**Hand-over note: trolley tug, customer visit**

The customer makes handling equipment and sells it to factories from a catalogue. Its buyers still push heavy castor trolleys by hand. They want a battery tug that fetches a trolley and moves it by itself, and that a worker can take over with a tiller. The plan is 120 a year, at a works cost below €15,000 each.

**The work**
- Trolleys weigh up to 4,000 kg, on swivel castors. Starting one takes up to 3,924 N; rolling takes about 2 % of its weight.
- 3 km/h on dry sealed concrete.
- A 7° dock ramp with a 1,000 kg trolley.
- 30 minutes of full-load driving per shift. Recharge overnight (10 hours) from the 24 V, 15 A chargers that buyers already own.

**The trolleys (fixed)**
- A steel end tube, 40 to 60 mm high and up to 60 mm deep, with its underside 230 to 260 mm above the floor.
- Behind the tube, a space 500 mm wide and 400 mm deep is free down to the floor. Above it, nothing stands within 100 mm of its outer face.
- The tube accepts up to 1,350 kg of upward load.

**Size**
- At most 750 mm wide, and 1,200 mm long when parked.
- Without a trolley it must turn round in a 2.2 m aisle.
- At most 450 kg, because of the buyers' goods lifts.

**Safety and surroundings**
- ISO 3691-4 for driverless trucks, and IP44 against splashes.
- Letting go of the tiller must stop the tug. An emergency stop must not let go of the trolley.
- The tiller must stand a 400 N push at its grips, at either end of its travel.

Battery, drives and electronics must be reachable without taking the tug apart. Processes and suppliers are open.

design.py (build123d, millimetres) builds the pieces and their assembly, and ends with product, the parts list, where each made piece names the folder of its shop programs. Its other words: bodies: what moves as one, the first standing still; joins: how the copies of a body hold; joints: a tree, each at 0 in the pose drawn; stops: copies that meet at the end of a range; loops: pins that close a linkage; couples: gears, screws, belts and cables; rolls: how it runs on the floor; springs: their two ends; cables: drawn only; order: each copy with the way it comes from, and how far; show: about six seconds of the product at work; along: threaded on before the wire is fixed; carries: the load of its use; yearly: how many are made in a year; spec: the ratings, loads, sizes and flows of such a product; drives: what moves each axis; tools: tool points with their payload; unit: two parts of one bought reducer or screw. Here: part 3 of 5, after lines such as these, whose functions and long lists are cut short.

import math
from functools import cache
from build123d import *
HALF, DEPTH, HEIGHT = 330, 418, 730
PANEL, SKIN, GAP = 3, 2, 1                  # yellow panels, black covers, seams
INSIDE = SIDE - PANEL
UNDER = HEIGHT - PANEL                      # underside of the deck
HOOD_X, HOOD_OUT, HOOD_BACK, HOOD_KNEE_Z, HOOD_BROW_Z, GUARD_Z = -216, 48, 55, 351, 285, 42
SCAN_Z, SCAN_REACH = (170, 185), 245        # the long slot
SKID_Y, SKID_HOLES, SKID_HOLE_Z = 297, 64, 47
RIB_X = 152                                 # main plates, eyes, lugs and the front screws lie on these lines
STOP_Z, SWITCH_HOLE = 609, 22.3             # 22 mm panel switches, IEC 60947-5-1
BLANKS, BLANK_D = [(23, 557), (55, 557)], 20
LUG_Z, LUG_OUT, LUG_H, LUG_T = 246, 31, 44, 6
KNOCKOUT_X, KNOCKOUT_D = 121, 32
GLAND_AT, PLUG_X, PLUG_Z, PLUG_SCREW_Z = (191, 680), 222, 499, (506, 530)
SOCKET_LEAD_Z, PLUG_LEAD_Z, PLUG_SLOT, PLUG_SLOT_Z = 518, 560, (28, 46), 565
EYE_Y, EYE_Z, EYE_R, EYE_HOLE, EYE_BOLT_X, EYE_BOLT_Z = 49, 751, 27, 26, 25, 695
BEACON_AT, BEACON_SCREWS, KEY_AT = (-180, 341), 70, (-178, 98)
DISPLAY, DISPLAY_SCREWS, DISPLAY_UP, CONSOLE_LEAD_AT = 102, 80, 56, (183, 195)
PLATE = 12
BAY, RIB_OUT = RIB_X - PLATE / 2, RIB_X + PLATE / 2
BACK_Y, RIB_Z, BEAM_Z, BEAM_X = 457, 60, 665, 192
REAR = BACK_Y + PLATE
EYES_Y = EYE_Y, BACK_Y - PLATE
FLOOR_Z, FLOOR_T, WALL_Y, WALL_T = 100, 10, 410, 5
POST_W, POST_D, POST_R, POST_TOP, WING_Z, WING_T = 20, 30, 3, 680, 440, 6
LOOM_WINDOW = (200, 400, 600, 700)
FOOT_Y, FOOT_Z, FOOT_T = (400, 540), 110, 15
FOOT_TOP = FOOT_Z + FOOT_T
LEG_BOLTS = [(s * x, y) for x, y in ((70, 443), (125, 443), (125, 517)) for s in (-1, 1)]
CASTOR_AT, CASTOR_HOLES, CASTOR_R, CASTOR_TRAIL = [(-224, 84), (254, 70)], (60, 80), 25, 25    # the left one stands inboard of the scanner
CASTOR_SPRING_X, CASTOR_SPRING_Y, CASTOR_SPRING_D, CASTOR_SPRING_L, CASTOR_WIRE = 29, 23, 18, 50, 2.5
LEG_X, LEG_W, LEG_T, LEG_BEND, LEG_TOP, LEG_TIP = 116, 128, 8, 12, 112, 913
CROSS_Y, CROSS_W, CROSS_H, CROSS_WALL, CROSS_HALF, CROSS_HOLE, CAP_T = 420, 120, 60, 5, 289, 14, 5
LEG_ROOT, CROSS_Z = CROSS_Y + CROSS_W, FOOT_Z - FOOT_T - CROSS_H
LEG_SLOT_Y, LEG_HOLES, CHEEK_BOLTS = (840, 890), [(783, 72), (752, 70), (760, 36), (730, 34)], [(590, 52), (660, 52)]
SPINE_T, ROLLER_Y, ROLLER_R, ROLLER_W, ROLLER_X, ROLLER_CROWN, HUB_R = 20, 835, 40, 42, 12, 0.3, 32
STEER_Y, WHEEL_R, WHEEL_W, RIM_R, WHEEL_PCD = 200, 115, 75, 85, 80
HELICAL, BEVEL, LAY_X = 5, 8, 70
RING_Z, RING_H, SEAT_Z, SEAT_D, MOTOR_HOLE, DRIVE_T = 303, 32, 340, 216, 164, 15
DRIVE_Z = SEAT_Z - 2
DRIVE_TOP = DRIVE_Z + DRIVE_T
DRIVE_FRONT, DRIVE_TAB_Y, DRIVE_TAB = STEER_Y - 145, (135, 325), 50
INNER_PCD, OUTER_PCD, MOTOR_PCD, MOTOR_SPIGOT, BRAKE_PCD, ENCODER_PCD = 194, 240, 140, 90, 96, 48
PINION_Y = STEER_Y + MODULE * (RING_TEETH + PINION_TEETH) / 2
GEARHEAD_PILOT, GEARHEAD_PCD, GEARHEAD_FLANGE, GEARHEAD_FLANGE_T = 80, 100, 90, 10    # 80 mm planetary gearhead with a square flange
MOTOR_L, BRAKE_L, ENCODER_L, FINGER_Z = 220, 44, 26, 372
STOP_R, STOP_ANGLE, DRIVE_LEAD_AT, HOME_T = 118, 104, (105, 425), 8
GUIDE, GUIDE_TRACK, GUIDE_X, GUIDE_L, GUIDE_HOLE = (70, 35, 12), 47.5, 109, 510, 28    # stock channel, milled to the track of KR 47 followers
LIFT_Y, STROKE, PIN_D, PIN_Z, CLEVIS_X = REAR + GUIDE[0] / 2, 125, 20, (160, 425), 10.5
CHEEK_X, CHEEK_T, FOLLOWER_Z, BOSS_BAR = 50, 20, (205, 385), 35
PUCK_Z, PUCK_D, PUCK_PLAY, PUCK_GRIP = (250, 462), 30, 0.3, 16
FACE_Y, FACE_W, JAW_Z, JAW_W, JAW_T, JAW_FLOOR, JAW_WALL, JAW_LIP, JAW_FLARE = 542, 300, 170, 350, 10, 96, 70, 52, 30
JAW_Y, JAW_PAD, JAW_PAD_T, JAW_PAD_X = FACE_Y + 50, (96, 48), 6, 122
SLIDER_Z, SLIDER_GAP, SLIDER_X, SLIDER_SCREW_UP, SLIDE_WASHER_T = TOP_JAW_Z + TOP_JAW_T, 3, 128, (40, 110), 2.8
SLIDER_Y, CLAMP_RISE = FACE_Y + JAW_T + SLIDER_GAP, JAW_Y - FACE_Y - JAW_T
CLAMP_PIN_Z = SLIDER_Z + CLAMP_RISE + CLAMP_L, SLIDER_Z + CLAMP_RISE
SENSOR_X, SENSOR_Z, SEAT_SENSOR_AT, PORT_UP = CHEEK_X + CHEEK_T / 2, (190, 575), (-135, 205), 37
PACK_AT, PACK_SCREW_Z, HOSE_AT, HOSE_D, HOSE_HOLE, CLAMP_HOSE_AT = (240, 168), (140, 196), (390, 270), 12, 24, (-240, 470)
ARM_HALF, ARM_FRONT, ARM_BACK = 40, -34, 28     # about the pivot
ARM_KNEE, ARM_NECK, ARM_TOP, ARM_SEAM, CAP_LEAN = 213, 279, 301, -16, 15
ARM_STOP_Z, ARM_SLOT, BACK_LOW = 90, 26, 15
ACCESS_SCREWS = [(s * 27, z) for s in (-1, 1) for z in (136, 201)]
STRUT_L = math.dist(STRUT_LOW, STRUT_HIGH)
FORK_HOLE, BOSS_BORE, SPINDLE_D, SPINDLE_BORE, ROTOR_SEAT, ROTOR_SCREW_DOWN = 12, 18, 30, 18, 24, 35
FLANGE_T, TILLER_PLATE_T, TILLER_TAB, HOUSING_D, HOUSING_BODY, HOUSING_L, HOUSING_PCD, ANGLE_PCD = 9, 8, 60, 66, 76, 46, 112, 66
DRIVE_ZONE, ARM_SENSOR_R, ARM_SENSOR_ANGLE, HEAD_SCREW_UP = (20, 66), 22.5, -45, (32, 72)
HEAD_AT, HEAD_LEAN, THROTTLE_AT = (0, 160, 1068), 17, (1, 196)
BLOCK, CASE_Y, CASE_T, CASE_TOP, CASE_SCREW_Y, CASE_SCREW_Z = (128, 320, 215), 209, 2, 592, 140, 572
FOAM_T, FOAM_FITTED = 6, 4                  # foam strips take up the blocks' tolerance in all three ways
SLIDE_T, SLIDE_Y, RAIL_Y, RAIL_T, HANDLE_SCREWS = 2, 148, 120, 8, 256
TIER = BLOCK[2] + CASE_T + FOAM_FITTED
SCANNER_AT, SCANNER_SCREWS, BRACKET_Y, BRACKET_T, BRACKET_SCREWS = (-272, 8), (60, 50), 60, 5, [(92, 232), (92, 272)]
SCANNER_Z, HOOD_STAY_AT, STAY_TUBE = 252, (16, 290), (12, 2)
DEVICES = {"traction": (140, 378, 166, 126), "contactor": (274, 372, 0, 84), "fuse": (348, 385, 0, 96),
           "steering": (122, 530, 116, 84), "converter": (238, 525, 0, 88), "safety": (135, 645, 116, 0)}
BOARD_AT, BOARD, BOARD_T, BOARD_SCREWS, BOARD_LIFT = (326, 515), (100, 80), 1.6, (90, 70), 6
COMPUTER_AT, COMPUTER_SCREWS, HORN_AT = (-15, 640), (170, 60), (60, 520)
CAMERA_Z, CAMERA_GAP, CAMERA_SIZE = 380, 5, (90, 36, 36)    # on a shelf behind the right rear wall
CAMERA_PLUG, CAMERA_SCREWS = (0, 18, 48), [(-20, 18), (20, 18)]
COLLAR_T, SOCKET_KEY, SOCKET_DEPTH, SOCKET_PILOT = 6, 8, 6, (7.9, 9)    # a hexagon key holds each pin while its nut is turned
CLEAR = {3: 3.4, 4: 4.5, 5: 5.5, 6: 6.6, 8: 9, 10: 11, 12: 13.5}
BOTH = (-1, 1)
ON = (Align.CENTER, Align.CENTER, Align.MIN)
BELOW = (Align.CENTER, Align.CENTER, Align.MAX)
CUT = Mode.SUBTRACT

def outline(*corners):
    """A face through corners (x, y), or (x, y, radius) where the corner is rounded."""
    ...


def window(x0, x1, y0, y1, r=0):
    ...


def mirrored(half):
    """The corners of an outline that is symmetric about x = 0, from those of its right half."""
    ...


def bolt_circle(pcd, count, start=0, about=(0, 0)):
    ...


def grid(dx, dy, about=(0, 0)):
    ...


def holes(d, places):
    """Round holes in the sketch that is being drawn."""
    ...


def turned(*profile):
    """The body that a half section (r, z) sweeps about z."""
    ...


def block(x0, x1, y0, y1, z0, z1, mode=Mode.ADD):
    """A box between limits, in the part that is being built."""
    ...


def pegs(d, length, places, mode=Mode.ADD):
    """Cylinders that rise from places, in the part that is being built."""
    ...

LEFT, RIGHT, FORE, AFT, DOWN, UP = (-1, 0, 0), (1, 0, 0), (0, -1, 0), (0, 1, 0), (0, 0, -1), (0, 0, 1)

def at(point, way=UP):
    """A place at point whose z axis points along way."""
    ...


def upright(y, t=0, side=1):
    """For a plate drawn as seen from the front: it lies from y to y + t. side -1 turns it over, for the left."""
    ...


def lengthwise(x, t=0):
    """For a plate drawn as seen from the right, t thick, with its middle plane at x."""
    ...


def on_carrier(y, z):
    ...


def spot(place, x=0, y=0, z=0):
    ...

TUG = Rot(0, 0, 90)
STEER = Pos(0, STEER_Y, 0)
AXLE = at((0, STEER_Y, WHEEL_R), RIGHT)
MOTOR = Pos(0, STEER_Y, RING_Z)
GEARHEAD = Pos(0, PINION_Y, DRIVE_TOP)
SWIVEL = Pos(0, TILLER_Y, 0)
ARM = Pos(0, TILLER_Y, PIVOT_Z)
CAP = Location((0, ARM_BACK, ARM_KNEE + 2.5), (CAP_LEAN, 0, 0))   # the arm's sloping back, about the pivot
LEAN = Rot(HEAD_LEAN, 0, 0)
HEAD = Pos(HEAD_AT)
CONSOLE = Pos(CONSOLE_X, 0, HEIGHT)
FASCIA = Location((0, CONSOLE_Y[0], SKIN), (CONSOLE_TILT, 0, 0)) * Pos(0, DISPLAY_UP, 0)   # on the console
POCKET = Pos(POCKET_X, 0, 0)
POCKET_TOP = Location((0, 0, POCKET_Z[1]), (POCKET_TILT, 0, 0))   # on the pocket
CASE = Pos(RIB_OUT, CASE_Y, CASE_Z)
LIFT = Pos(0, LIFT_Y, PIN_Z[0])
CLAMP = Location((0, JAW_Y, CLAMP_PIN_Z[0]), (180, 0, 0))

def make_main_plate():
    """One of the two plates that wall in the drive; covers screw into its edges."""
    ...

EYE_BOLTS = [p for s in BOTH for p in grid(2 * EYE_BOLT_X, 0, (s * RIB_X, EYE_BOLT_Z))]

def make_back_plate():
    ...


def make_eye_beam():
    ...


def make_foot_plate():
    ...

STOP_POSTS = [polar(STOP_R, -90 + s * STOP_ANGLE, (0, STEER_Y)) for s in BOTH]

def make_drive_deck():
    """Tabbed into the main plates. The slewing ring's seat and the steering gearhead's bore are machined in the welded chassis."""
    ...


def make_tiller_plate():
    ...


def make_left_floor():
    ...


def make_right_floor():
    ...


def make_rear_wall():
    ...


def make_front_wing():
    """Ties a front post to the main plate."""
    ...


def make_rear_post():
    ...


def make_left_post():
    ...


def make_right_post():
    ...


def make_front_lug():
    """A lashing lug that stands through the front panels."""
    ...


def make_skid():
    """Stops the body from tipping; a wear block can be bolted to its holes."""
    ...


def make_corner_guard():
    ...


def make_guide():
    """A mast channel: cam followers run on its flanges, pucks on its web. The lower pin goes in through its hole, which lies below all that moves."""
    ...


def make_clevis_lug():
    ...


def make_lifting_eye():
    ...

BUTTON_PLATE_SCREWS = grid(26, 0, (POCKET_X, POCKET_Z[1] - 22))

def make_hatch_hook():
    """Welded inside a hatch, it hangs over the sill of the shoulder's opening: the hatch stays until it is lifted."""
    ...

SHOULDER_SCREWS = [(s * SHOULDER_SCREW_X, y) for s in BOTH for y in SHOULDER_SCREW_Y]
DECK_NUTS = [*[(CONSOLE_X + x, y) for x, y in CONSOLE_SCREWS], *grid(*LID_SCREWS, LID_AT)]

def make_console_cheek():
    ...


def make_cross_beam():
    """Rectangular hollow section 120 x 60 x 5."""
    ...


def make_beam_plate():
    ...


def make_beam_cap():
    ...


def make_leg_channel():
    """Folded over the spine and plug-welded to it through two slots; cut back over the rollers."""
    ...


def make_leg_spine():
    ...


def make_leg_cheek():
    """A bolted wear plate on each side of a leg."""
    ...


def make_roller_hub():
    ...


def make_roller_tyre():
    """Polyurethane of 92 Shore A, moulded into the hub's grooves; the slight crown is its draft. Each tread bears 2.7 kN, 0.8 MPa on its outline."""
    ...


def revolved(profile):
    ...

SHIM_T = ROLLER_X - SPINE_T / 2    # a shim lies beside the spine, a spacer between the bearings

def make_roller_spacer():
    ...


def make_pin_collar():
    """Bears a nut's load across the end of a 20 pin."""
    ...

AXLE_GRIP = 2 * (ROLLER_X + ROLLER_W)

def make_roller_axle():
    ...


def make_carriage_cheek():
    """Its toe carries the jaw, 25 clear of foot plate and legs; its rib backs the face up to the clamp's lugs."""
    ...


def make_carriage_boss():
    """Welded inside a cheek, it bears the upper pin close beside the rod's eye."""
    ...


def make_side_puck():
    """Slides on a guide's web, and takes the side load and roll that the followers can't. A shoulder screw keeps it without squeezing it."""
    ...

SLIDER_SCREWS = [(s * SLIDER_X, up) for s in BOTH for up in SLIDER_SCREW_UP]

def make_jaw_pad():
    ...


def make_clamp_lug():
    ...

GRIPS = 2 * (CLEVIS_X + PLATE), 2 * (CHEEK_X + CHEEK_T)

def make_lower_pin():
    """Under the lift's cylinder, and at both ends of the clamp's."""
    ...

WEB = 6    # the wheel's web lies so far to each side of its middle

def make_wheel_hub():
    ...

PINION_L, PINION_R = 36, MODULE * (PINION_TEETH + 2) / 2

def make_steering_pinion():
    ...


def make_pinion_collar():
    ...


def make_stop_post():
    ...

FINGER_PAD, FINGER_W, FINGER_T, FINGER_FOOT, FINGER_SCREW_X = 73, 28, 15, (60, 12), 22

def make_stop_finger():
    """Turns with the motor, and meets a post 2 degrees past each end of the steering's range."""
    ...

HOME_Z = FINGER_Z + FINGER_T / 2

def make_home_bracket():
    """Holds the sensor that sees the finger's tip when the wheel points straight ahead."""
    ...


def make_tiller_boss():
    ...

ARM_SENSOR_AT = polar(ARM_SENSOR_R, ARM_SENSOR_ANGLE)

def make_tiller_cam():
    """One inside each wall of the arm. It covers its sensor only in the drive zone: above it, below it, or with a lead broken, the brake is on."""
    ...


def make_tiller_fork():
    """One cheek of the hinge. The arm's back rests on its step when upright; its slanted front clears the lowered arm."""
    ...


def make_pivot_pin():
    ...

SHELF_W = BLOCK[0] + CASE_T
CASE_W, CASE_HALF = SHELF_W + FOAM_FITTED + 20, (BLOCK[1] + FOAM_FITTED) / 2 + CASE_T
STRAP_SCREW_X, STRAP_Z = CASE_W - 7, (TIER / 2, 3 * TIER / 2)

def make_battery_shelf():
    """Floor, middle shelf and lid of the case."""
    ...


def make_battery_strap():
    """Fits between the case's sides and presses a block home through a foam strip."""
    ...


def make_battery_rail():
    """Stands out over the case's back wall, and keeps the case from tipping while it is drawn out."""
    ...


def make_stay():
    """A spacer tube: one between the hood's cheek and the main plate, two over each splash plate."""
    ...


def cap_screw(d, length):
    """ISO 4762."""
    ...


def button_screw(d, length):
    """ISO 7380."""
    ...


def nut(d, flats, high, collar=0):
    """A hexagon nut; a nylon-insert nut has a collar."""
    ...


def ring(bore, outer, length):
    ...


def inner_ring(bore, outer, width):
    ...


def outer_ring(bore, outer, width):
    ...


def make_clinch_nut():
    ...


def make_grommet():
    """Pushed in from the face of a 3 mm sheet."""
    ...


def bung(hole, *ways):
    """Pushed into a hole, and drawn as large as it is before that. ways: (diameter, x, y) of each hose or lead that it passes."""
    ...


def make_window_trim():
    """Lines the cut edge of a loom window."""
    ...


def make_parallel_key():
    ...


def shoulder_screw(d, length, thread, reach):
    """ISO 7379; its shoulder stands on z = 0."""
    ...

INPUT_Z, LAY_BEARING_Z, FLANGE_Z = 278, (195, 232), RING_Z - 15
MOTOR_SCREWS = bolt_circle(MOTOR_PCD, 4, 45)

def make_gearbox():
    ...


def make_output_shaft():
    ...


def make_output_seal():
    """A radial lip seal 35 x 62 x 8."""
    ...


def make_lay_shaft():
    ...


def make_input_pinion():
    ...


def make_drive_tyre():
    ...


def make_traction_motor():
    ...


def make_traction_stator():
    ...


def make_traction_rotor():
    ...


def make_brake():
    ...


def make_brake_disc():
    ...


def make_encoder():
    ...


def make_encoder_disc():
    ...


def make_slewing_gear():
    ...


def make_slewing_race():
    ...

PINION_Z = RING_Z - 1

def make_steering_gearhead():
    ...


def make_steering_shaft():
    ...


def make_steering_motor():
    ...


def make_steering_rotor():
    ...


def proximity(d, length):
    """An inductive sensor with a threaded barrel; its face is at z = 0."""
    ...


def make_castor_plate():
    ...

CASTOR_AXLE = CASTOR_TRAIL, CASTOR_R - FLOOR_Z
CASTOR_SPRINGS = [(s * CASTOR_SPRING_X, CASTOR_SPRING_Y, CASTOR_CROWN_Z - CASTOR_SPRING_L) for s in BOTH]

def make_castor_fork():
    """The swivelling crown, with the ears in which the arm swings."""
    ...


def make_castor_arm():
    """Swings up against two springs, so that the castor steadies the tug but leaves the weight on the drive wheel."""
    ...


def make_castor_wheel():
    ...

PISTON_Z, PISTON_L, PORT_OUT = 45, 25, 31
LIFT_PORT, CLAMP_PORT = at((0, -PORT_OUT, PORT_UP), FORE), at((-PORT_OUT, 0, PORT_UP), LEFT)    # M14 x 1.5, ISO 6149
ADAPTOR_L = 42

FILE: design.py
def cylinder_eye():
    """An eye with a spherical bearing, its ball drawn as one with it"""
    with BuildPart() as eye:
        with BuildSketch(Plane.YZ):
            add(outline((-21, -21, 21), (21, -21, 21), (21, 0), (9, 28), (-9, 28), (-21, 0)))
        extrude(amount=8, both=True)
        pegs(25, 2 * CLEVIS_X - 1, [at((0.5 - CLEVIS_X, 0, 0), RIGHT)])
        pegs(PIN_D + 0.03, 2 * CLEVIS_X, [at((-CLEVIS_X, 0, 0), RIGHT)], CUT)
    return eye.part


def cylinder_barrel(bore, rod, port):    # seals and return spring are not drawn
    top, r = PISTON_Z + PISTON_L + STROKE, bore / 2 + 5
    with BuildPart() as barrel:
        add(turned((0, 26), (r, 26, 3), (r, top - 6), (r + 2, top - 6), (r + 2, top + 28, 2), (0, top + 28)))
        add(cylinder_eye())
        pegs(20, PORT_OUT, [behind(port, 0)])
        pegs(14, 12, [behind(port, 0)], CUT)
        add(turned((0, PISTON_Z), (bore / 2, PISTON_Z), (bore / 2, top), (rod / 2 + 0.03, top), (rod / 2 + 0.03, top + 28), (0, top + 28)), mode=CUT)
    return barrel.part


def cylinder_rod(bore, rod, closed):
    with BuildPart() as ram:
        add(turned((0, PISTON_Z), (bore / 2 - 0.03, PISTON_Z), (bore / 2 - 0.03, PISTON_Z + PISTON_L), (rod / 2, PISTON_Z + PISTON_L), (rod / 2, closed - 25),
                   (0, closed - 25)))
        add(Pos(0, 0, closed) * FLIP * cylinder_eye())
    return ram.part


def make_port_adaptor():
    """Long enough that the lift's hexagon and hose nut stand free in the drive bay."""
    with BuildPart() as adaptor:
        add(turned((3, -10), (7, -10), (7, 0), (9, 0), (9, ADAPTOR_L - 8), (7, ADAPTOR_L - 8), (7, ADAPTOR_L), (3, ADAPTOR_L)))
        with BuildSketch(Plane.XY.offset(ADAPTOR_L - 22)):
            RegularPolygon(9.5, 6, major_radius=False)
            Circle(3, mode=CUT)
        extrude(amount=14)
    return adaptor.part


def make_follower_stud():
    """KR 47: the stud points to -z from the face that bears on the cheek."""
    return revolved([(0, -40.4), (9.2, -40.4), (10, -39.6), (10, 0), (18.5, 0), (18.5, 2), (14, 2), (14, 23.6), (18.5, 23.6), (18.5, 25.6), (0, 25.6)])


def make_follower_ring():
    return revolved([(14.03, 2.05), (18.7, 2.05), (18.7, 0.8), (23.5, 0.8, 1), (23.5, 24.8, 1), (18.7, 24.8), (18.7, 23.55), (14.03, 23.55)])


PACK_PORTS, PACK_VALVES = [(-22, 0, 62), (-48, 0, 62)], [(-82, s * 13, 102) for s in BOTH]    # for the lift and for the clamp
PACK_SWITCH, PACK_STUDS = (-122, 0, 20), [(-67, -68, 82), (-67, -92, 82), (-41, -80, 82)]


def make_power_pack():
    """Manifold between motor and tank, with pump relay, a seat valve for each cylinder and a pressure switch."""
    with BuildPart() as pack:
        block(-100, 0, -25, 25, -50, 50)
        add(at((-54, -25, 0), FORE) * turned((0, 0), (46, 0), (46, 12), (40, 12), (40, 125, 8), (0, 125)))
        add(at((-54, 25, 0), AFT) * turned((0, 0), (50, 0), (50, 10), (48, 10), (48, 128, 14), (0, 128)))
        pegs(26, 20, [(-70, 100, 40)])
        block(-80, -28, -104, -56, 30, 70)
        pegs(12, 12, [(x, y, z - 12) for x, y, z in (*PACK_PORTS, *PACK_STUDS)])
        pegs(23, 52, [(x, y, 50) for x, y, _ in PACK_VALVES])
        pegs(22, 22, [at((-100, *PACK_SWITCH[1:]), LEFT)])
        pegs(10, 18, [at((0, 0, z - PACK_AT[1]), LEFT) for z in PACK_SCREW_Z], CUT)
    return pack.part


# ================================================================ bought: tiller
STRUT_STROKE, STRUT_SPARE, STRUT_ROD, STRUT_BODY = 60, 3, 104, 118    # spare: the stroke left when the arm is upright


def strut_eye(z):
    with BuildSketch(Plane.YZ) as eye:
        with Locations((0, z)):
            Circle(8)
            Circle(4.05, mode=CUT)
    return eye.sketch


def make_strut_rod():
    with BuildPart() as rod:
        add(turned((0, 6), (4.5, 6), (4.5, 22), (4, 22), (4, STRUT_ROD - 6), (7.45, STRUT_ROD - 6), (7.45, STRUT_ROD), (0, STRUT_ROD)))
        extrude(strut_eye(0), 4.7, both=True)
    return rod.part


def make_strut_body():
    mouth, low, high = STRUT_L - STRUT_BODY, STRUT_ROD - 6 - STRUT_SPARE, STRUT_ROD + STRUT_STROKE - STRUT_SPARE
    with BuildPart() as body:
        add(turned((4.03, mouth), (9, mouth, 2), (9, STRUT_L - 20, 3), (4, STRUT_L - 18), (4, STRUT_L - 6), (0, STRUT_L - 6), (0, high), (7.5, high),
                   (7.5, low), (4.03, low)))
        extrude(strut_eye(STRUT_L), 4.5, both=True)
    return body.part


# The head, along its lean: (height, half width, front, seam of its two shells, back).
HEAD_ROWS = [(2, 40, -29, -5, 24), (50, 39, -35, -1, 34), (110, 37, -41, 3, 47), (170, 37, -42, 8, 57), (222, 36, -40, 12, 57), (262, 34, -34, 16, 52)]
HEAD_CROWN = [(-44, 235), (8, 256), (62, 239)]
GRIP = [(60, *THROTTLE_AT), (98, -4, 192), (137, -14, 179), (158, -22, 151), (156, -24, 115), (140, -24, 77), (107, -22, 53), (70, -20, 43), (30, -18, 39)]
GRIP_R, PAD_TRAVEL, THROTTLE_TURN, THROTTLE_PIN_R, BAND_Z = 14, 3, 25, 26, (192, 217)
# The paddle of a throttle, about its axis: (x, y, z, half length, half thickness).
PADDLE = [(44, 25, 6, 13, 7), (60, 22, 14, 13, 8), (80, 17, 21, 14, 9), (95, 13, 25, 12, 8), (103, 12, 26, 6, 4)]
HEAD_SEAT = HEAD.inverse() * ARM * CAP
HEAD_PLUG = (-15, -14, HEAD_SCREW_UP[0] - 20)    # under the tongue


def crown(lift, low, reach=0):
    """Side view of all that lies under the head's crown, lifted so far."""
    a, b, c = [(y, z + lift) for y, z in HEAD_CROWN]
    return Face(Wire([Edge.make_three_point_arc(a, b, c), *Wire.make_polygon([c, (c[0] + reach, low), (a[0] - reach, low), a], close=False).edges()]))


def head_section(half, front, seam, back):
    side = [(half, front + 5, 5), (half, seam - 0.7), (half - 0.8, seam), (half, seam + 0.7), (half, back, 10)]
    return outline((0, front - 1, 100), *mirrored(side))


def make_tiller_head():
    with BuildPart() as head:
        with BuildPart(mode=Mode.PRIVATE) as shell:
            for z, *row in HEAD_ROWS:
                with BuildSketch(Plane.XY.offset(z)):
                    add(head_section(*row))
            loft()
            extrude(Plane.YZ * crown(0, -30, 10), 50, both=True, mode=Mode.INTERSECT)
            with BuildPart(mode=Mode.PRIVATE) as wings:    # they carry the thumb keys
                with BuildSketch(Plane.XZ.offset(-4)):
                    add(outline(*mirrored([(20, 30), (70, 37, 30), (104, 58, 3), (84, 76, 4), (97, 114, 7), (46, 144, 25), (30, 180)])))
                extrude(amount=37)
                pegs(7, 4, [at((x, -33, 82), AFT) for x in (-75, 75)], CUT)
            add(wings.part)
            for side in BOTH:
                path = Edge.make_spline([(side * x, y, z) for x, y, z in GRIP], [(side, 0, 0), (-side, 0.05, -0.08)])
                add(Solid.sweep(Face(Wire.make_circle(GRIP_R, Plane(path @ 0, z_dir=path % 0))), Wire([path])))
            pegs(2 * GRIP_R - 2, 124, [at((-62, *THROTTLE_AT), RIGHT)])
            block(-38, 38, -45, -33, *BAND_Z, CUT)
            pegs(7, 8, [at((x, -42, 228), AFT) for x in (-18, 18)], CUT)
            pegs(16.1, 20, [(0, 8, 240)], CUT)
            pegs(24, 4 + PAD_TRAVEL, [(0, 8, 240 - PAD_TRAVEL)], CUT)
            with BuildSketch(Plane.YZ):
                with Locations(THROTTLE_AT):
                    SlotArc(Edge.make_circle(THROTTLE_PIN_R, start_angle=-90 - THROTTLE_TURN, end_angle=-90 + THROTTLE_TURN), 5)
            extrude(amount=37.8, both=True, mode=CUT)
        add(LEAN * shell.part)
        (_, front, neck), (_, _, top) = [spot(HEAD.inverse() * ARM, 0, ARM_FRONT, z) for z in (ARM_NECK + 0.5, ARM_TOP + 2)]
        block(-50, 50, front + 2 * PANEL - 0.3, 60, -40, top, CUT)
        with BuildSketch(Plane.XY.offset(neck)):    # the neck fills the notch in the arm's front
            add(outline(*mirrored([(ARM_HALF - 1, front, 4), (ARM_HALF - 1, front + 2 * PANEL - 0.3)])))
        extrude(amount=top - neck)
        add(HEAD_SEAT * Solid.make_box(60, 22, HEAD_SCREW_UP[1] - HEAD_SCREW_UP[0] + 42, Plane((-30, -22 - PANEL, HEAD_SCREW_UP[0] - 12))))    # the tongue that goes into the arm
        pegs(14, 8, [HEAD_SEAT * Pos(HEAD_PLUG)])
        pegs(6, 14, [HEAD_SEAT * at((0, -PANEL, z), FORE) for z in HEAD_SCREW_UP], CUT)
    return head.part


def make_head_band():
    with BuildPart() as band:
        with BuildSketch(Plane.XY.offset(BAND_Z[0])):
            add(outline((0, -45, 100), *mirrored([(37, -39, 4), (37.5, -33)])))
        extrude(amount=BAND_Z[1] - BAND_Z[0])
    return band.part


def make_belly_pad():
    """The red anti-crush pad."""
    with BuildPart() as pad:
        for y, half, top in ((-43, 31, 243), (-29, 35, 258), (-8, 36, 268), (16, 36, 271), (41, 34, 266), (61, 29, 251)):
            with BuildSketch(Plane.XZ.offset(-y)):
                add(outline((-half, 215), (half, 215), (half, top - 3, 12), (0, top + 1, 100), (-half, top - 3, 12)))
        loft()
        extrude(Plane.YZ * crown(PAD_TRAVEL, 200, 10), 50, both=True, mode=CUT)
        add(Pos(0, 8, 0) * turned((0, 240), (11.8, 240), (11.8, 244), (8, 244), (8, 264), (0, 264)))
    return pad.part


def make_throttle():
    """Two thumb controls on one tie rod, which turn round the roots of the grips; drawn about that axis, x."""
    with BuildPart() as throttle:
        for x, y, length, width in ((38, 11, 78, 54), (47, 9, 72, 51), (58, 1, 44, 40)):
            with BuildSketch(Plane.YZ.offset(x)):
                with Locations((y, 0)):
                    SlotOverall(length, width, rotation=105)
        loft()
        for x, y, z, half, thick in PADDLE:
            with BuildSketch(Plane.YZ.offset(x)):
                with Locations((y, z)):
                    Ellipse(half, thick, rotation=-50)
        loft()
        pegs(2 * GRIP_R - 1.8, 30, [at((32, 0, 0), RIGHT)], CUT)
        mirror(about=Plane.YZ)
        pegs(5, 80, [at((-40, 0, -THROTTLE_PIN_R), RIGHT)])
    return throttle.part


ANGLE_PLUG, ROTOR_SCREW = (0, -HOUSING_BODY / 2 - 6, 21), at((0, ROTOR_SEAT / 2 + 0.2, ROTOR_SCREW_DOWN), AFT)


def make_angle_sensor():
    with BuildPart() as sensor:
        add(turned((27.5, 0), (HOUSING_BODY / 2, 0), (HOUSING_BODY / 2, 30, 2), (17, 30), (17, 24), (23, 24), (23, 18), (17, 18), (17, 12), (27.5, 12)))
        pegs(CLEAR[4], 30, bolt_circle(ANGLE_PCD, 2), CUT)
        pegs(10, 10, [at(ANGLE_PLUG, AFT)])
    return sensor.part


def make_angle_rotor():
    """Slips onto the spindle's end, and off again when its set screw is backed out."""
    bore, end = ROTOR_SEAT / 2 + 0.02, ROTOR_SCREW_DOWN + 4.5
    with BuildPart() as rotor:
        add(turned((bore, 13), (16.95, 13), (16.95, 18.1), (22, 18.1), (22, 23.9), (16.95, 23.9), (16.95, end), (bore, end)))
        pegs(4, 10, [ROTOR_SCREW * Pos(0, 0, -2)], CUT)
    return rotor.part


def make_lock_nut():
    """KMK 6, M30 x 1.5, with its own locking insert."""
    with BuildPart() as piece:
        add(turned((SPINDLE_D / 2, 0), (18.9, 0), (22.5, 2), (22.5, 9), (SPINDLE_D / 2, 9)))
        with PolarLocations(22.5, 4):
            Box(4, 5, 9, align=ON, mode=CUT)
    return piece.part


# ================================================================ bought: controls and electrics
def switch_barrel(length):
    """The M22 x 1.5 barrel of a panel switch, behind the panel's face at z = 0."""
    return [(0, -length), (9, -length), (9, -14), (11, -14), (11, 0)]


def make_stop_switch():
    return revolved([*switch_barrel(30), (30, 0), (30, 1.5), (15, 2), (15, 8), (0, 8)])


def make_stop_knob():
    return revolved([(0, 8), (17, 8), (19.5, 11), (19.5, 31, 3), (0, 32)])


def make_reset_button():
    return revolved([*switch_barrel(26), (16, 0), (16, 5), (14, 9), (11, 9), (11, 7), (10, 7), (10, 9, 1), (0, 9)])


def make_key_switch():
    with BuildPart() as switch:
        add(turned(*switch_barrel(32), (15, 0), (15, 4, 1), (9, 5), (8, 10), (0, 10)))
        with BuildSketch(Plane.XZ.rotated((0, 0, -40))):
            add(outline(*mirrored([(4, 9), (4, 13), (10, 15, 3), (10, 30, 4)])))
            holes(4, [(0, 25)])
        extrude(amount=1.2, both=True)
    return switch.part


def make_panel_nut():
    with BuildPart() as piece:
        add(ring(22, 28, 5))
        with PolarLocations(14.5, 8):
            Cylinder(1.5, 5, align=ON, mode=CUT)
    return piece.part


def make_gland():
    """The charger's socket, in a hexagon body."""
    with BuildPart() as gland:
        with BuildSketch():
            RegularPolygon(18, 6, rotation=90)
        extrude(amount=5)
        pegs(22, 14, [(0, 0, -14)])
        pegs(17, 10, [(0, 0, -5)], CUT)
    return gland.part


def blanking_plug(d, head):
    """Its slit skirt snaps behind a 3 mm panel."""
    r = d / 2
    with BuildPart() as plug:
        add(turned((0, 0), (r - 1, 0), (r - 1, -6), (r - 0.4, -6), (r + 0.35, -PANEL - 0.5), (r + 0.35, -PANEL), (r - 0.1, -PANEL), (r - 0.1, 0), (head / 2, 0),
                   (head / 2, 0.8), (0, 0.8)))
        with PolarLocations(r, 8):
            Box(4, 2, 6, align=BELOW, mode=CUT)
    return plug.part


def make_beacon_base():
    with BuildPart() as base:
        add(turned((0, 0), (51, 0), (51, 20), (50.4, 20.5), (51, 21), (51, 39, 2), (43, 48), (0, 48)))
        pegs(5, 12, grid(0, BEACON_SCREWS), CUT)
    return base.part


def make_beacon_lens():
    return revolved([(39.5, 48), (42, 48), (41.5, 141, 7), (0, 145), (0, 142.5), (39, 138.7, 5)])


def make_beacon_lamp():
    """The bulb, in its turning reflector."""
    with BuildPart() as lamp:
        add(turned((0, 48), (24, 48), (24, 54), (6, 56), (6, 72), (11, 80, 8), (11, 96, 9), (0, 97)))
        add(Rot(0, 0, -10) * Solid.revolve(Plane.XZ * outline((18, 53), (20, 53), (27, 78, 40), (15, 106), (13, 106), (25, 78, 38)), 150, Axis.Z))
    return lamp.part


def make_display():
    half = DISPLAY / 2
    bezel = outline((-half, half, 9), (-half, 6 - half, 14), (0, -half - 3, 160), (half, 6 - half, 14), (half, half, 9))
    with BuildPart() as display:
        with BuildSketch():
            add(bezel)
        extrude(amount=13)
        fillet(display.faces().sort_by(Axis.Z)[-1].edges(), 4)
        with BuildSketch(Plane.XY.offset(3)):    # the seam between bezel and housing
            Rectangle(2 * DISPLAY, 2 * DISPLAY)
            add(Face(bezel.outer_wire().offset_2d(-0.8)), mode=CUT)
        extrude(amount=1, mode=CUT)
        with Locations(*[(s * half, y, 5) for s in BOTH for y in range(14, 39, 6)]):    # ribs on its sides
            Box(2, 3, 8, align=ON, mode=CUT)
        block(-35, 35, -20, 38, 11.5, 13, CUT)
        block(-31, 31, -31, 31, -18, 0)
        with BuildSketch(Plane.XY.offset(13)):
            with Locations(*[(x, -34) for x in range(-32, 33, 16)]):
                RectangleRounded(14, 12, 3)
        extrude(amount=-1.5, mode=CUT)
        pegs(4, 8, grid(DISPLAY_SCREWS, DISPLAY_SCREWS), CUT)
    return display.part


def make_display_key():
    with BuildPart() as key:
        with BuildSketch():
            RectangleRounded(13, 11, 2.5)
        extrude(amount=3.5)
    return key.part


def make_display_glass():
    with BuildPart() as glass:
        block(-35, 35, -20, 38, 11.5, 12.3)
    return glass.part


PLUG_CATCH = (-11.6, 11.6, -24, -11, 48, 51)    # the detent that keeps the halves together


CONNECTOR_SCREWS = [at((0, y, z), FORE) for y, z in ((-32, 12), (-32, 26), (-45, 76), (-45, 92))]


def make_battery_socket():
    """The battery's half of the two-pole connector; it stands on the panel, z up its length."""
    with BuildPart() as socket:
        block(-14, 14, -35, 0, 0, 37)
        block(-11, 11, -31, -4, 37, 55)
        block(*PLUG_CATCH)
        with Locations(*[(x, -18, z) for x in (-14, 14) for z in range(5, 36, 5)]):
            Box(2, 22, 2, mode=CUT)
        block(-4, 4, -35, -32, 3, 34, CUT)
        with BuildSketch(Plane.XZ):    # the collar that takes the leads through the panel
            with Locations((0, SOCKET_LEAD_Z - PLUG_Z)):
                SlotOverall(27, 11)
        extrude(amount=-PANEL - 1)
        pegs(5, 12, [at((0, 0, z - PLUG_Z), FORE) for z in PLUG_SCREW_Z], CUT)
        pegs(4, 10, [behind(place, 0) for place in CONNECTOR_SCREWS[:2]], CUT)
    return socket.part


def make_battery_plug():
    """The machine's half, with its handle: pulled up and out, it isolates both poles and hangs by its leads."""
    with BuildPart() as plug:
        block(-15, 15, -37, -PANEL - 0.3, 37, 99)
        block(-11, 11, -31, -4, 37, 55, CUT)
        block(*PLUG_CATCH, CUT)
        with Locations(*[(x, -20, z) for x in (-15, 15) for z in range(70, 96, 5)]):
            Box(2, 22, 2, mode=CUT)
        with BuildSketch(Plane.YZ):
            add(outline((-28, 70), (-28, 143, 9), (-86, 143, 6), (-45, 97), (-45, 70)))
            add(outline((-35, 102, 2), (-35, 136, 4), (-70, 136, 3), (-40, 102, 1)), mode=CUT)
        extrude(amount=8, both=True)
        pegs(4, 10, [behind(place, 0) for place in CONNECTOR_SCREWS[2:]], CUT)
    return plug.part


def make_connector_screw():
    """The bright M4 screws of socket and handle."""
    with BuildPart() as head:
        add(turned((0, -8), (2, -8), (2, 0), (3.5, 0), (3.5, 2.4, 1.2), (0, 2.4)))
        with BuildSketch(Plane.XY.offset(2.4)):
            RegularPolygon(1.25, 6, major_radius=False)
        extrude(amount=-1.5, mode=CUT)
    return head.part


def make_scanner():
    """Hangs upside down: optics in the slot's plane, status panel behind the window."""
    back = BRACKET_Y - SCANNER_AT[1]
    with BuildPart() as scanner:
        add(turned((0, SCAN_Z[0] - 14), (36, SCAN_Z[0] - 14, 3), (38, SCAN_Z[0] - 6), (46, SCAN_Z[1] + 10), (48, SCAN_Z[1] + 10), (48, SCANNER_Z + 32, 6),
                   (0, SCANNER_Z + 32)))
        block(-44, 44, 0, back, SCAN_Z[1] + 15, SCANNER_Z + 32)
        pegs(14, 14, [(x, 30, SCANNER_Z + 32) for x in (-18, 18)])    # M12 plugs
        pegs(5, 9, [at((x, back, z), FORE) for x, z in grid(*SCANNER_SCREWS, (0, SCANNER_Z))], CUT)
    return scanner.part


def make_camera():
    """Looks back for the trolley's tube."""
    width, depth, height = CAMERA_SIZE
    with BuildPart() as camera:
        block(-width / 2, width / 2, 0, depth, 0, height)
        pegs(14, 12, [(*CAMERA_PLUG[:2], CAMERA_PLUG[2] - 12)])    # M12 plug
        pegs(16, 2, [at((x, depth - 1, height / 2), AFT) for x in (-28, 0, 28)], CUT)    # lenses
        pegs(5, 9, CAMERA_SCREWS, CUT)
    return camera.part


BLOCK_POLE, FUSE_H = (BLOCK[0] + 12, 120, BLOCK[2] - 22), 10


def make_battery_block():
    with BuildPart() as cell:
        with BuildSketch():
            add(window(0, BLOCK[0], -BLOCK[1] / 2, BLOCK[1] / 2, 5))
        extrude(amount=BLOCK[2])
        for side in BOTH:
            block(BLOCK[0], BLOCK[0] + 23, side * BLOCK_POLE[1] - 11, side * BLOCK_POLE[1] + 11, BLOCK_POLE[2] - 20, BLOCK_POLE[2])
        pegs(8, 12, [at((BLOCK_POLE[0], -BLOCK_POLE[1], BLOCK_POLE[2]), DOWN)], CUT)
    return cell.part


def make_battery_fuse():
    """An MRBF cube; the plus lead's lug lies under the head of its insulated screw."""
    with BuildPart() as fuse:
        with BuildSketch():
            RectangleRounded(21, 21, 2)
            holes(CLEAR[8], [(0, 0)])
        extrude(amount=FUSE_H)
    return fuse.part


def make_battery_foam():
    """Drawn at its free thickness; the block squeezes it by a third."""
    with BuildPart() as foam:
        Box(25, 200, FOAM_T, align=ON)
    return foam.part


HANDLE_OUT = 24.5


def make_battery_handle():
    """Low on the case, so that a pull slides it and doesn't tip it."""
    half = HANDLE_SCREWS / 2
    with BuildPart() as handle:
        with BuildLine():
            FilletPolyline((-half, 0, 0), (-half, 0, HANDLE_OUT), (half, 0, HANDLE_OUT), (half, 0, 0), radius=10)
        with BuildSketch():
            with Locations((-half, 0)):
                Circle(5)
        sweep()
        pegs(5, 12, grid(HANDLE_SCREWS, 0), CUT)
    return handle.part


def make_battery_slide():
    with BuildPart() as slide:
        Box(INSIDE - RIB_OUT - 4, 40, SLIDE_T, align=ON)
    return slide.part


SAFETY_PLUGS = ["head", "arm stop", "arm 1", "arm 2", "angle", "front stop", "computer", "reset", "home", "lift low", "lift high", "scanner",
                "supply", "board", "brake", "seated", "pressure", "speed", "contactor", "valves", "pump", "steering", "traction", "charger"]
# name: (base across and up, body across, up and deep, studs (x, y), plugs {name: (x, y)}); all stand 12 proud of the body
SHAPES = {"traction": ((180, 140), (150, 136, 48), [(x, 45) for x in range(-56, 57, 28)],
                       {"key": (-54, -40), "CAN": (-18, -40), "encoder": (18, -40), "safety": (54, -40)}),
          "contactor": ((50, 100), (50, 66, 56), [(0, 20), (0, -20)], {"coil": (16, 0)}),
          "fuse": ((36, 110), (32, 80, 30), [(0, 28), (0, -28)], {"control": (-8, 7), "charger": (-8, -7), "steering": (8, 0)}),
          "steering": ((130, 98), (102, 94, 38), [],
                       {"motor": (-34, 25), "encoder": (0, 25), "safety": (34, 25), "power": (-34, -25), "key": (0, -25), "CAN": (34, -25)}),
          "converter": ((70, 102), (66, 74, 28), [], {"out 1": (-18, 20), "out 2": (18, 20), "minus": (-18, -22), "key": (18, -22)}),
          "safety": ((130, 90), (100, 88, 62), [], {name: (16 * (k % 6) - 40, 30 - 20 * (k // 6)) for k, name in enumerate(SAFETY_PLUGS)})}


def device(name):
    base, body, studs, plugs = SHAPES[name]
    with BuildPart() as unit:
        with BuildSketch():
            RectangleRounded(*base, 5)
            holes(CLEAR[5], grid(*DEVICES[name][2:]))
        extrude(amount=5)
        with BuildSketch():
            RectangleRounded(*body[:2], 4)
        extrude(amount=body[2])
        if studs:
            pegs(14, 12, [(*p, body[2]) for p in studs])
        with Locations(*[(*p, body[2]) for p in plugs.values()]):
            Box(14, 12, 12, align=ON)
    return unit.part


COMPUTER_PLUGS = {**{name: (28 * k - 56, -15, 58) for k, name in enumerate(("supply", "drives", "safety", "scanner", "display"))},
                  "camera": (66, -36, 58)}


def make_computer():
    with BuildPart() as computer:
        with BuildSketch():
            RectangleRounded(186, 90, 5)
            holes(CLEAR[5], grid(*COMPUTER_SCREWS))
        extrude(amount=5)
        block(-76, 76, -45, 45, 0, 46)
        with Locations(*[(x, 25, 46) for x in range(-70, 71, 10)]):
            Box(3, 40, 8, align=ON)
        pegs(14, 12, [(x, y, z - 12) for x, y, z in COMPUTER_PLUGS.values()])
    return computer.part


def make_horn():
    with BuildPart() as horn:
        with BuildSketch():
            add(window(-11, 11, -55, 11, 5))
            holes(CLEAR[6], [(0, 0)])
        extrude(amount=3)
        add(Pos(0, -55, 0) * turned((0, 0), (20, 0), (30, 14), (40, 14), (40, 20), (32, 22), (30, 28), (0, 30)))
        pegs(8, 8, [(0, -40, 28)])
    return horn.part


# ================================================================ where the copies sit
LEGS = [s * LEG_X for s in BOTH]
ROLLERS = [(x, s) for x in LEGS for s in BOTH]
CASTORS = [Pos(*p, FLOOR_Z) for p in CASTOR_AT]
FOLLOWERS = [at((s * (CHEEK_X + CHEEK_T), LIFT_Y, z), (s, 0, 0)) for s in BOTH for z in FOLLOWER_Z]
PUCKS = [at((s * (CHEEK_X + CHEEK_T), LIFT_Y, z), (s, 0, 0)) for s in BOTH for z in PUCK_Z]
SLIDES = [at((x, SLIDER_Y, SLIDER_Z + up), FORE) for x, up in SLIDER_SCREWS]
PORTS = [LIFT * LIFT_PORT, CLAMP * CLAMP_PORT]

WALL_HOSE, WALL_WAYS = at((CLAMP_HOSE_AT[0], WALL_Y + WALL_T, CLAMP_HOSE_AT[1]), AFT), [(HOSE_D, -3.5, 0), (4, 6.5, 0)]
CLEAT = at((-BAY, STEER_Y, 0), RIGHT)
FRONT_STOP, ARM_STOP = at((0, 0, STOP_Z), FORE), ARM * at((0, ARM_BACK, ARM_STOP_Z), AFT)
RESET, KEY, GLAND = POCKET * POCKET_TOP * Pos(0, -30, 0), Pos(*KEY_AT, HEIGHT), at((GLAND_AT[0], -PANEL, GLAND_AT[1]), FORE)
BEACON, SCREEN, SOCKET = Pos(*BEACON_AT, HEIGHT), CONSOLE * FASCIA, Pos(PLUG_X, 0, PLUG_Z)
BOARD_PLACE = on_carrier(*BOARD_AT) * Pos(0, 0, BOARD_LIFT)
HORN = at((-BAY, *HORN_AT), RIGHT)
BLOCKS = [CASE * Pos(CASE_T, FOAM_FITTED / 2, CASE_T + k * TIER) for k in range(2)]
FOAMS = {**{f"Battery strap-{k}": [at((SHELF_W + FOAM_FITTED, 0, z), LEFT) * Rot(0, 0, 90)] for k, z in enumerate(STRAP_Z, 1)},
         **{f"Battery shelf-{k + 1}": [at((SHELF_W / 2, 0, k * TIER), DOWN)] for k in (1, 2)},
         "Battery case-1": [at((SHELF_W / 2, CASE_T - CASE_HALF, z), AFT) for z in STRAP_Z]}
ANGLE = SWIVEL * at((0, 0, UNDER - HOUSING_L), DOWN)
BRAKE = MOTOR * Pos(0, 0, MOTOR_L)
ENCODER = BRAKE * Pos(0, 0, BRAKE_L)
FINGER = STEER * Pos(0, -FINGER_PAD, FINGER_Z)
PLUS_POLE = BLOCKS[1] * Pos(BLOCK_POLE[0], -BLOCK_POLE[1], BLOCK_POLE[2])
END_SENSORS = [at((SENSOR_X, REAR + 2, z), FORE) for z in SENSOR_Z]
SEAT_SENSOR, HOME_SENSOR = at((SEAT_SENSOR_AT[0], FACE_Y + JAW_T - 0.5, SEAT_SENSOR_AT[1]), FORE), at((0, DRIVE_FRONT + HOME_T + 3, HOME_Z), FORE)
ARM_SENSORS = [ARM * at((s * (ARM_HALF - 2 * PANEL - 1.5), *ARM_SENSOR_AT), (-s, 0, 0)) for s in BOTH]
PIN_ENDS = [*[at((grip / 2, LIFT_Y, z), RIGHT) for grip, z in zip(GRIPS, PIN_Z)], *[at((GRIPS[0] / 2, JAW_Y, z), RIGHT) for z in CLAMP_PIN_Z]]
HANDLE = CASE * at((SHELF_W + FOAM_FITTED + CASE_T, 0, STRAP_Z[0]), RIGHT)
FLIP = Rot(180, 0, 0)
# Every screw that goes into 2 or 3 mm sheet has a clinch nut.
CLINCHED = {"Left shoulder-1": [at((*p, UNDER - SKIN), DOWN) for p in SHOULDER_SCREWS[:2]],
            "Right shoulder-1": [at((*p, UNDER - SKIN), DOWN) for p in SHOULDER_SCREWS[2:]],
            "Deck-1": [at((*p, UNDER), DOWN) for p in DECK_NUTS],
            "Tiller arm-1": [ARM * at((x, ARM_FRONT + PANEL, z), AFT) for x, z in ACCESS_SCREWS],
            "Button plate-1": [at((x, -SKIN, z), FORE) for x, z in BUTTON_PLATE_SCREWS],
            "Hood-1": [at((HOOD_X - PANEL, *HOOD_STAY_AT), LEFT)]}


def roller(x, side, out):
    """On a leg's axle, so far out from its spine, with z pointing outward."""
    return at((x + side * out, ROLLER_Y, ROLLER_R), (side, 0, 0))


def behind(place, t):
    return place * Pos(0, 0, -t) * FLIP


AXLE_ENDS = [roller(s * LEG_X, -s, AXLE_GRIP / 2) for s in BOTH]


if __name__ == "__main__":
    main_plate, rear_wall, front_wing, rear_post, front_lug, skid, guide, clevis_lug, eye = (
        make_main_plate(), make_rear_wall(), make_front_wing(), make_rear_post(), make_front_lug(), make_skid(), make_guide(), make_clevis_lug(), make_lifting_eye())
    beam_cap, leg_channel, leg_spine, leg_cheek, hub, tyre, spacer, axle = (
        make_beam_cap(), make_leg_channel(), make_leg_spine(), make_leg_cheek(), make_roller_hub(), make_roller_tyre(), make_roller_spacer(), make_roller_axle())
    cheek, stud, follower, stop_post, sensor = make_carriage_cheek(), make_follower_stud(), make_follower_ring(), make_stop_post(), proximity(12, 35)
    castor_plate, castor_fork, castor_wheel, fork, boss, pivot = make_castor_plate(), make_castor_fork(), make_castor_wheel(), make_tiller_fork(), make_tiller_boss(), make_pivot_pin()
    console_cheek, display_key, stop_switch, stop_knob, panel_nut = make_console_cheek(), make_display_key(), make_stop_switch(), make_stop_knob(), make_panel_nut()
    collar, clinch_nut, grommet, stay, foam = make_pin_collar(), make_clinch_nut(), make_grommet(), make_stay(), make_battery_foam()
    shelf, strap, battery, blank, knockout = make_battery_shelf(), make_battery_strap(), make_battery_block(), blanking_plug(BLANK_D, 23), blanking_plug(KNOCKOUT_D, 36)
    lower_pin, clamp_lug, carriage_boss, puck, jaw_pad = make_lower_pin(), make_clamp_lug(), make_carriage_boss(), make_side_puck(), make_jaw_pad()
    castor_spring = ring(CASTOR_SPRING_D - 2 * CASTOR_WIRE, CASTOR_SPRING_D, CASTOR_SPRING_L)
    slider_screw, adaptor, castor_arm, cam, arm_sensor = shoulder_screw(10, 16, 8, 13), make_port_adaptor(), make_castor_arm(), make_tiller_cam(), proximity(8, 12)
    trim, hook, slide, connector_screw, hose_bung, guide_bung = (
        make_window_trim(), make_hatch_hook(), make_battery_slide(), make_connector_screw(), bung(HOSE_HOLE), bung(GUIDE_HOLE))
    assembly = Compound(children=[
        TUG * Pos(0, 0, FOOT_Z) * make_foot_plate(),  # Foot plate-1
        *[TUG * lengthwise(s * RIB_X, PLATE) * main_plate for s in BOTH],  # Main plate
        TUG * upright(BACK_Y, PLATE) * make_back_plate(),  # Back plate-1
        TUG * Pos(0, 0, DRIVE_Z) * make_drive_deck(),  # Drive deck-1
        TUG * upright(EYE_Y - PLATE, PLATE) * make_eye_beam(),  # Eye beam-1
        TUG * SWIVEL * Pos(0, 0, UNDER - TILLER_PLATE_T) * make_tiller_plate(),  # Tiller plate-1
        TUG * Pos(0, 0, FLOOR_Z) * make_left_floor(),  # Left floor-1
        TUG * Pos(0, 0, FLOOR_Z) * make_right_floor(),  # Right floor-1
        *[TUG * upright(WALL_Y, WALL_T, s) * rear_wall for s in BOTH],  # Rear wall
        *[TUG * upright(18, WING_T, s) * front_wing for s in BOTH],  # Front wing
        *[TUG * Pos(s * (INSIDE - POST_W / 2), WALL_Y - POST_D / 2, 0) * rear_post for s in BOTH],  # Rear post
        TUG * Pos(POST_W / 2 - INSIDE, 2 * PANEL + POST_D / 2, 0) * make_left_post(),  # Left post-1
        TUG * Pos(INSIDE - POST_W / 2, 2 * PANEL + POST_D / 2, 0) * make_right_post(),  # Right post-1
        *[TUG * Pos(0, 0, LUG_Z) * lengthwise(s * RIB_X, LUG_T) * front_lug for s in BOTH],  # Front lug
        *[TUG * Pos(0, SKID_Y, 0) * lengthwise(s * (INSIDE - FLOOR_T / 2), FLOOR_T) * skid for s in BOTH],  # Skid
        TUG * Pos(0, 0, GUARD_Z) * make_corner_guard(),  # Corner guard-1
        *[TUG * Location((s * GUIDE_X, LIFT_Y, FOOT_TOP), (0, 0, 90 * s)) * guide for s in BOTH],  # Guide
        *[TUG * Pos(0, LIFT_Y, PIN_Z[0]) * lengthwise(s * (CLEVIS_X + PLATE / 2), PLATE) * clevis_lug for s in BOTH],  # Clevis lug
        TUG * upright(DRIVE_FRONT, HOME_T) * make_home_bracket(),  # Home bracket-1
        TUG * upright(RAIL_Y, RAIL_T) * make_battery_rail(),  # Battery rail-1
        *[TUG * at((s * BAY, sum(LOOM_WINDOW[:2]) / 2, sum(LOOM_WINDOW[2:]) / 2), (-s, 0, 0)) * trim for s in BOTH],  # Window trim
        *[TUG * Pos(s * RIB_X, 0, EYE_Z) * upright(y, PLATE) * eye for y in EYES_Y for s in BOTH],  # Lifting eye
        *[TUG * at((x, y, z), way) * cap_screw(10, 25) for y, way in ((EYE_Y - PLATE, FORE), (REAR, AFT)) for x, z in EYE_BOLTS],  # Eye screw

        TUG * Pos(0, CROSS_Y + CROSS_W / 2, CROSS_Z + CROSS_H / 2) * make_cross_beam(),  # Cross beam-1
        TUG * Pos(0, 0, FOOT_Z - FOOT_T) * make_beam_plate(),  # Beam plate-1
        *[TUG * lengthwise(s * (CROSS_HALF + CAP_T / 2), CAP_T) * beam_cap for s in BOTH],  # Beam cap
        *[TUG * lengthwise(x, SPINE_T) * leg_spine for x in LEGS],  # Leg spine
        *[TUG * Pos(x, 0, 0) * leg_channel for x in LEGS],  # Leg channel
        *[TUG * lengthwise(x + s * (LEG_W + LUG_T) / 2, LUG_T) * leg_cheek for x, s in ROLLERS],  # Leg cheek
        *[TUG * at((x + s * (LEG_W / 2 + LUG_T), *p), (s, 0, 0)) * cap_screw(12, 30) for x, s in ROLLERS for p in CHEEK_BOLTS],  # Cheek screw
        *[TUG * at((x + s * (LEG_W / 2 - LEG_T), *p), (-s, 0, 0)) * nut(12, 18, 10.8, 3.6) for x, s in ROLLERS for p in CHEEK_BOLTS],  # Cheek nut
        *[TUG * Pos(*p, FOOT_TOP) * cap_screw(12, 30) for p in LEG_BOLTS],  # Leg screw
        *[TUG * roller(x, s, ROLLER_X) * hub for x, s in ROLLERS],  # Roller hub
        *[TUG * roller(x, s, ROLLER_X) * tyre for x, s in ROLLERS],  # Roller tyre
        *[TUG * roller(x, s, ROLLER_X + k) * outer_ring(20, 47, 14) for x, s in ROLLERS for k in (0, ROLLER_W - 14)],  # Roller bearing outer ring
        *[TUG * roller(x, s, ROLLER_X + k) * inner_ring(20, 47, 14) for x, s in ROLLERS for k in (0, ROLLER_W - 14)],  # Roller bearing inner ring
        *[TUG * roller(x, s, ROLLER_X + 14) * spacer for x, s in ROLLERS],  # Roller spacer
        *[TUG * roller(x, s, SPINE_T / 2) * ring(20.1, 28, SHIM_T) for x, s in ROLLERS],  # Roller shim
        *[TUG * roller(s * LEG_X, s, AXLE_GRIP / 2) * FLIP * axle for s in BOTH],  # Roller axle
        *[TUG * place * castor_plate for place in CASTORS],  # Castor plate
        *[TUG * place * castor_fork for place in CASTORS],  # Castor fork
        *[TUG * place * castor_arm for place in CASTORS],  # Castor arm
        *[TUG * place * Pos(p) * castor_spring for place in CASTORS for p in CASTOR_SPRINGS],  # Castor spring
        *[TUG * place * at((0, *CASTOR_AXLE), RIGHT) * castor_wheel for place in CASTORS],  # Castor wheel
        *[TUG * place * at((*p, -4), DOWN) * button_screw(8, 12) for place in CASTORS for p in grid(*CASTOR_HOLES)],  # Castor screw

        TUG * STEER * make_gearbox(),  # Gearbox-1
        TUG * AXLE * make_output_shaft(),  # Output shaft-1
        TUG * STEER * Pos(LAY_X, 0, 0) * make_lay_shaft(),  # Lay shaft-1
        TUG * STEER * make_input_pinion(),  # Input pinion-1
        TUG * AXLE * Pos(0, 0, 22) * make_output_seal(),  # Output seal-1
        TUG * AXLE * Pos(0, 0, 30.9) * ring(35, 62, 18),  # Output bearing-1
        TUG * AXLE * Pos(0, 0, 91.1) * ring(25, 52, 16),  # Crown bearing-1
        *[TUG * STEER * Pos(LAY_X, 0, z) * ring(17, 40, 12) for z in LAY_BEARING_Z],  # Lay bearing
        TUG * STEER * Pos(0, 0, INPUT_Z) * ring(20, 42, 12),  # Input bearing-1
        TUG * AXLE * make_wheel_hub(),  # Wheel hub-1
        TUG * AXLE * make_drive_tyre(),  # Drive tyre-1
        *[TUG * AXLE * at((*p, -WEB), DOWN) * cap_screw(12, 25) for p in bolt_circle(WHEEL_PCD, 5)],  # Wheel screw
        TUG * MOTOR * make_traction_motor(),  # Traction motor-1
        TUG * MOTOR * make_traction_stator(),  # Traction stator-1
        TUG * MOTOR * make_traction_rotor(),  # Traction rotor-1
        *[TUG * MOTOR * Pos(0, 0, z) * ring(20, 47, 14) for z in (4, MOTOR_L - 18)],  # Motor bearing
        *[TUG * MOTOR * Pos(*p, 12) * cap_screw(8, 25) for p in MOTOR_SCREWS],  # Motor screw
        TUG * BRAKE * make_brake(),  # Brake-1
        TUG * BRAKE * make_brake_disc(),  # Brake disc-1
        *[TUG * BRAKE * Pos(*p, BRAKE_L) * cap_screw(5, 55) for p in bolt_circle(BRAKE_PCD, 3, 30)],  # Brake screw
        TUG * ENCODER * make_encoder(),  # Encoder-1
        TUG * ENCODER * make_encoder_disc(),  # Encoder disc-1
        *[TUG * ENCODER * Pos(*p, ENCODER_L) * cap_screw(3, 30) for p in bolt_circle(ENCODER_PCD, 2)],  # Encoder screw
        TUG * MOTOR * make_slewing_gear(),  # Slewing gear-1
        TUG * MOTOR * make_slewing_race(),  # Slewing race-1
        *[TUG * MOTOR * Pos(*p, RING_H - 11) * cap_screw(10, 35) for p in bolt_circle(OUTER_PCD, 8, 22.5)],  # Gear screw
        *[TUG * STEER * Pos(*p, DRIVE_TOP) * cap_screw(10, 30) for p in bolt_circle(INNER_PCD, 8, 22.5)],  # Race screw
        TUG * FINGER * make_stop_finger(),  # Stop finger-1
        *[TUG * FINGER * at((s * FINGER_SCREW_X, -FINGER_FOOT[1], FINGER_T / 2), FORE) * cap_screw(8, 25) for s in BOTH],  # Finger screw
        *[TUG * Pos(*p, DRIVE_TOP) * stop_post for p in STOP_POSTS],  # Stop post
        *[TUG * Pos(*p, DRIVE_TOP + 36) * cap_screw(10, 50) for p in STOP_POSTS],  # Post screw
        TUG * GEARHEAD * make_steering_gearhead(),  # Steering gearhead-1
        TUG * GEARHEAD * make_steering_shaft(),  # Steering shaft-1
        TUG * GEARHEAD * make_steering_motor(),  # Steering motor-1
        TUG * GEARHEAD * make_steering_rotor(),  # Steering rotor-1
        *[TUG * GEARHEAD * Pos(*p, GEARHEAD_FLANGE_T) * cap_screw(6, 20) for p in bolt_circle(GEARHEAD_PCD, 4, 45)],  # Gearhead screw
        TUG * Pos(0, PINION_Y, PINION_Z) * make_steering_pinion(),  # Steering pinion-1
        TUG * Pos(0, PINION_Y, PINION_Z + PINION_L / 2) * make_parallel_key(),  # Pinion key-1
        TUG * Pos(0, PINION_Y, PINION_Z - COLLAR_T) * make_pinion_collar(),  # Pinion collar-1
        TUG * at((0, PINION_Y, PINION_Z - COLLAR_T), DOWN) * cap_screw(8, 25),  # Pinion screw-1
        *[TUG * place * sensor for place in (*END_SENSORS, HOME_SENSOR, SEAT_SENSOR)],  # Position sensor
        *[TUG * at((spot(place)[0], y, spot(place)[2]), FORE) * nut(12, 18, 6) for place, y in zip((*END_SENSORS, HOME_SENSOR, SEAT_SENSOR), (BACK_Y, BACK_Y, DRIVE_FRONT, FACE_Y))],  # Sensor nut
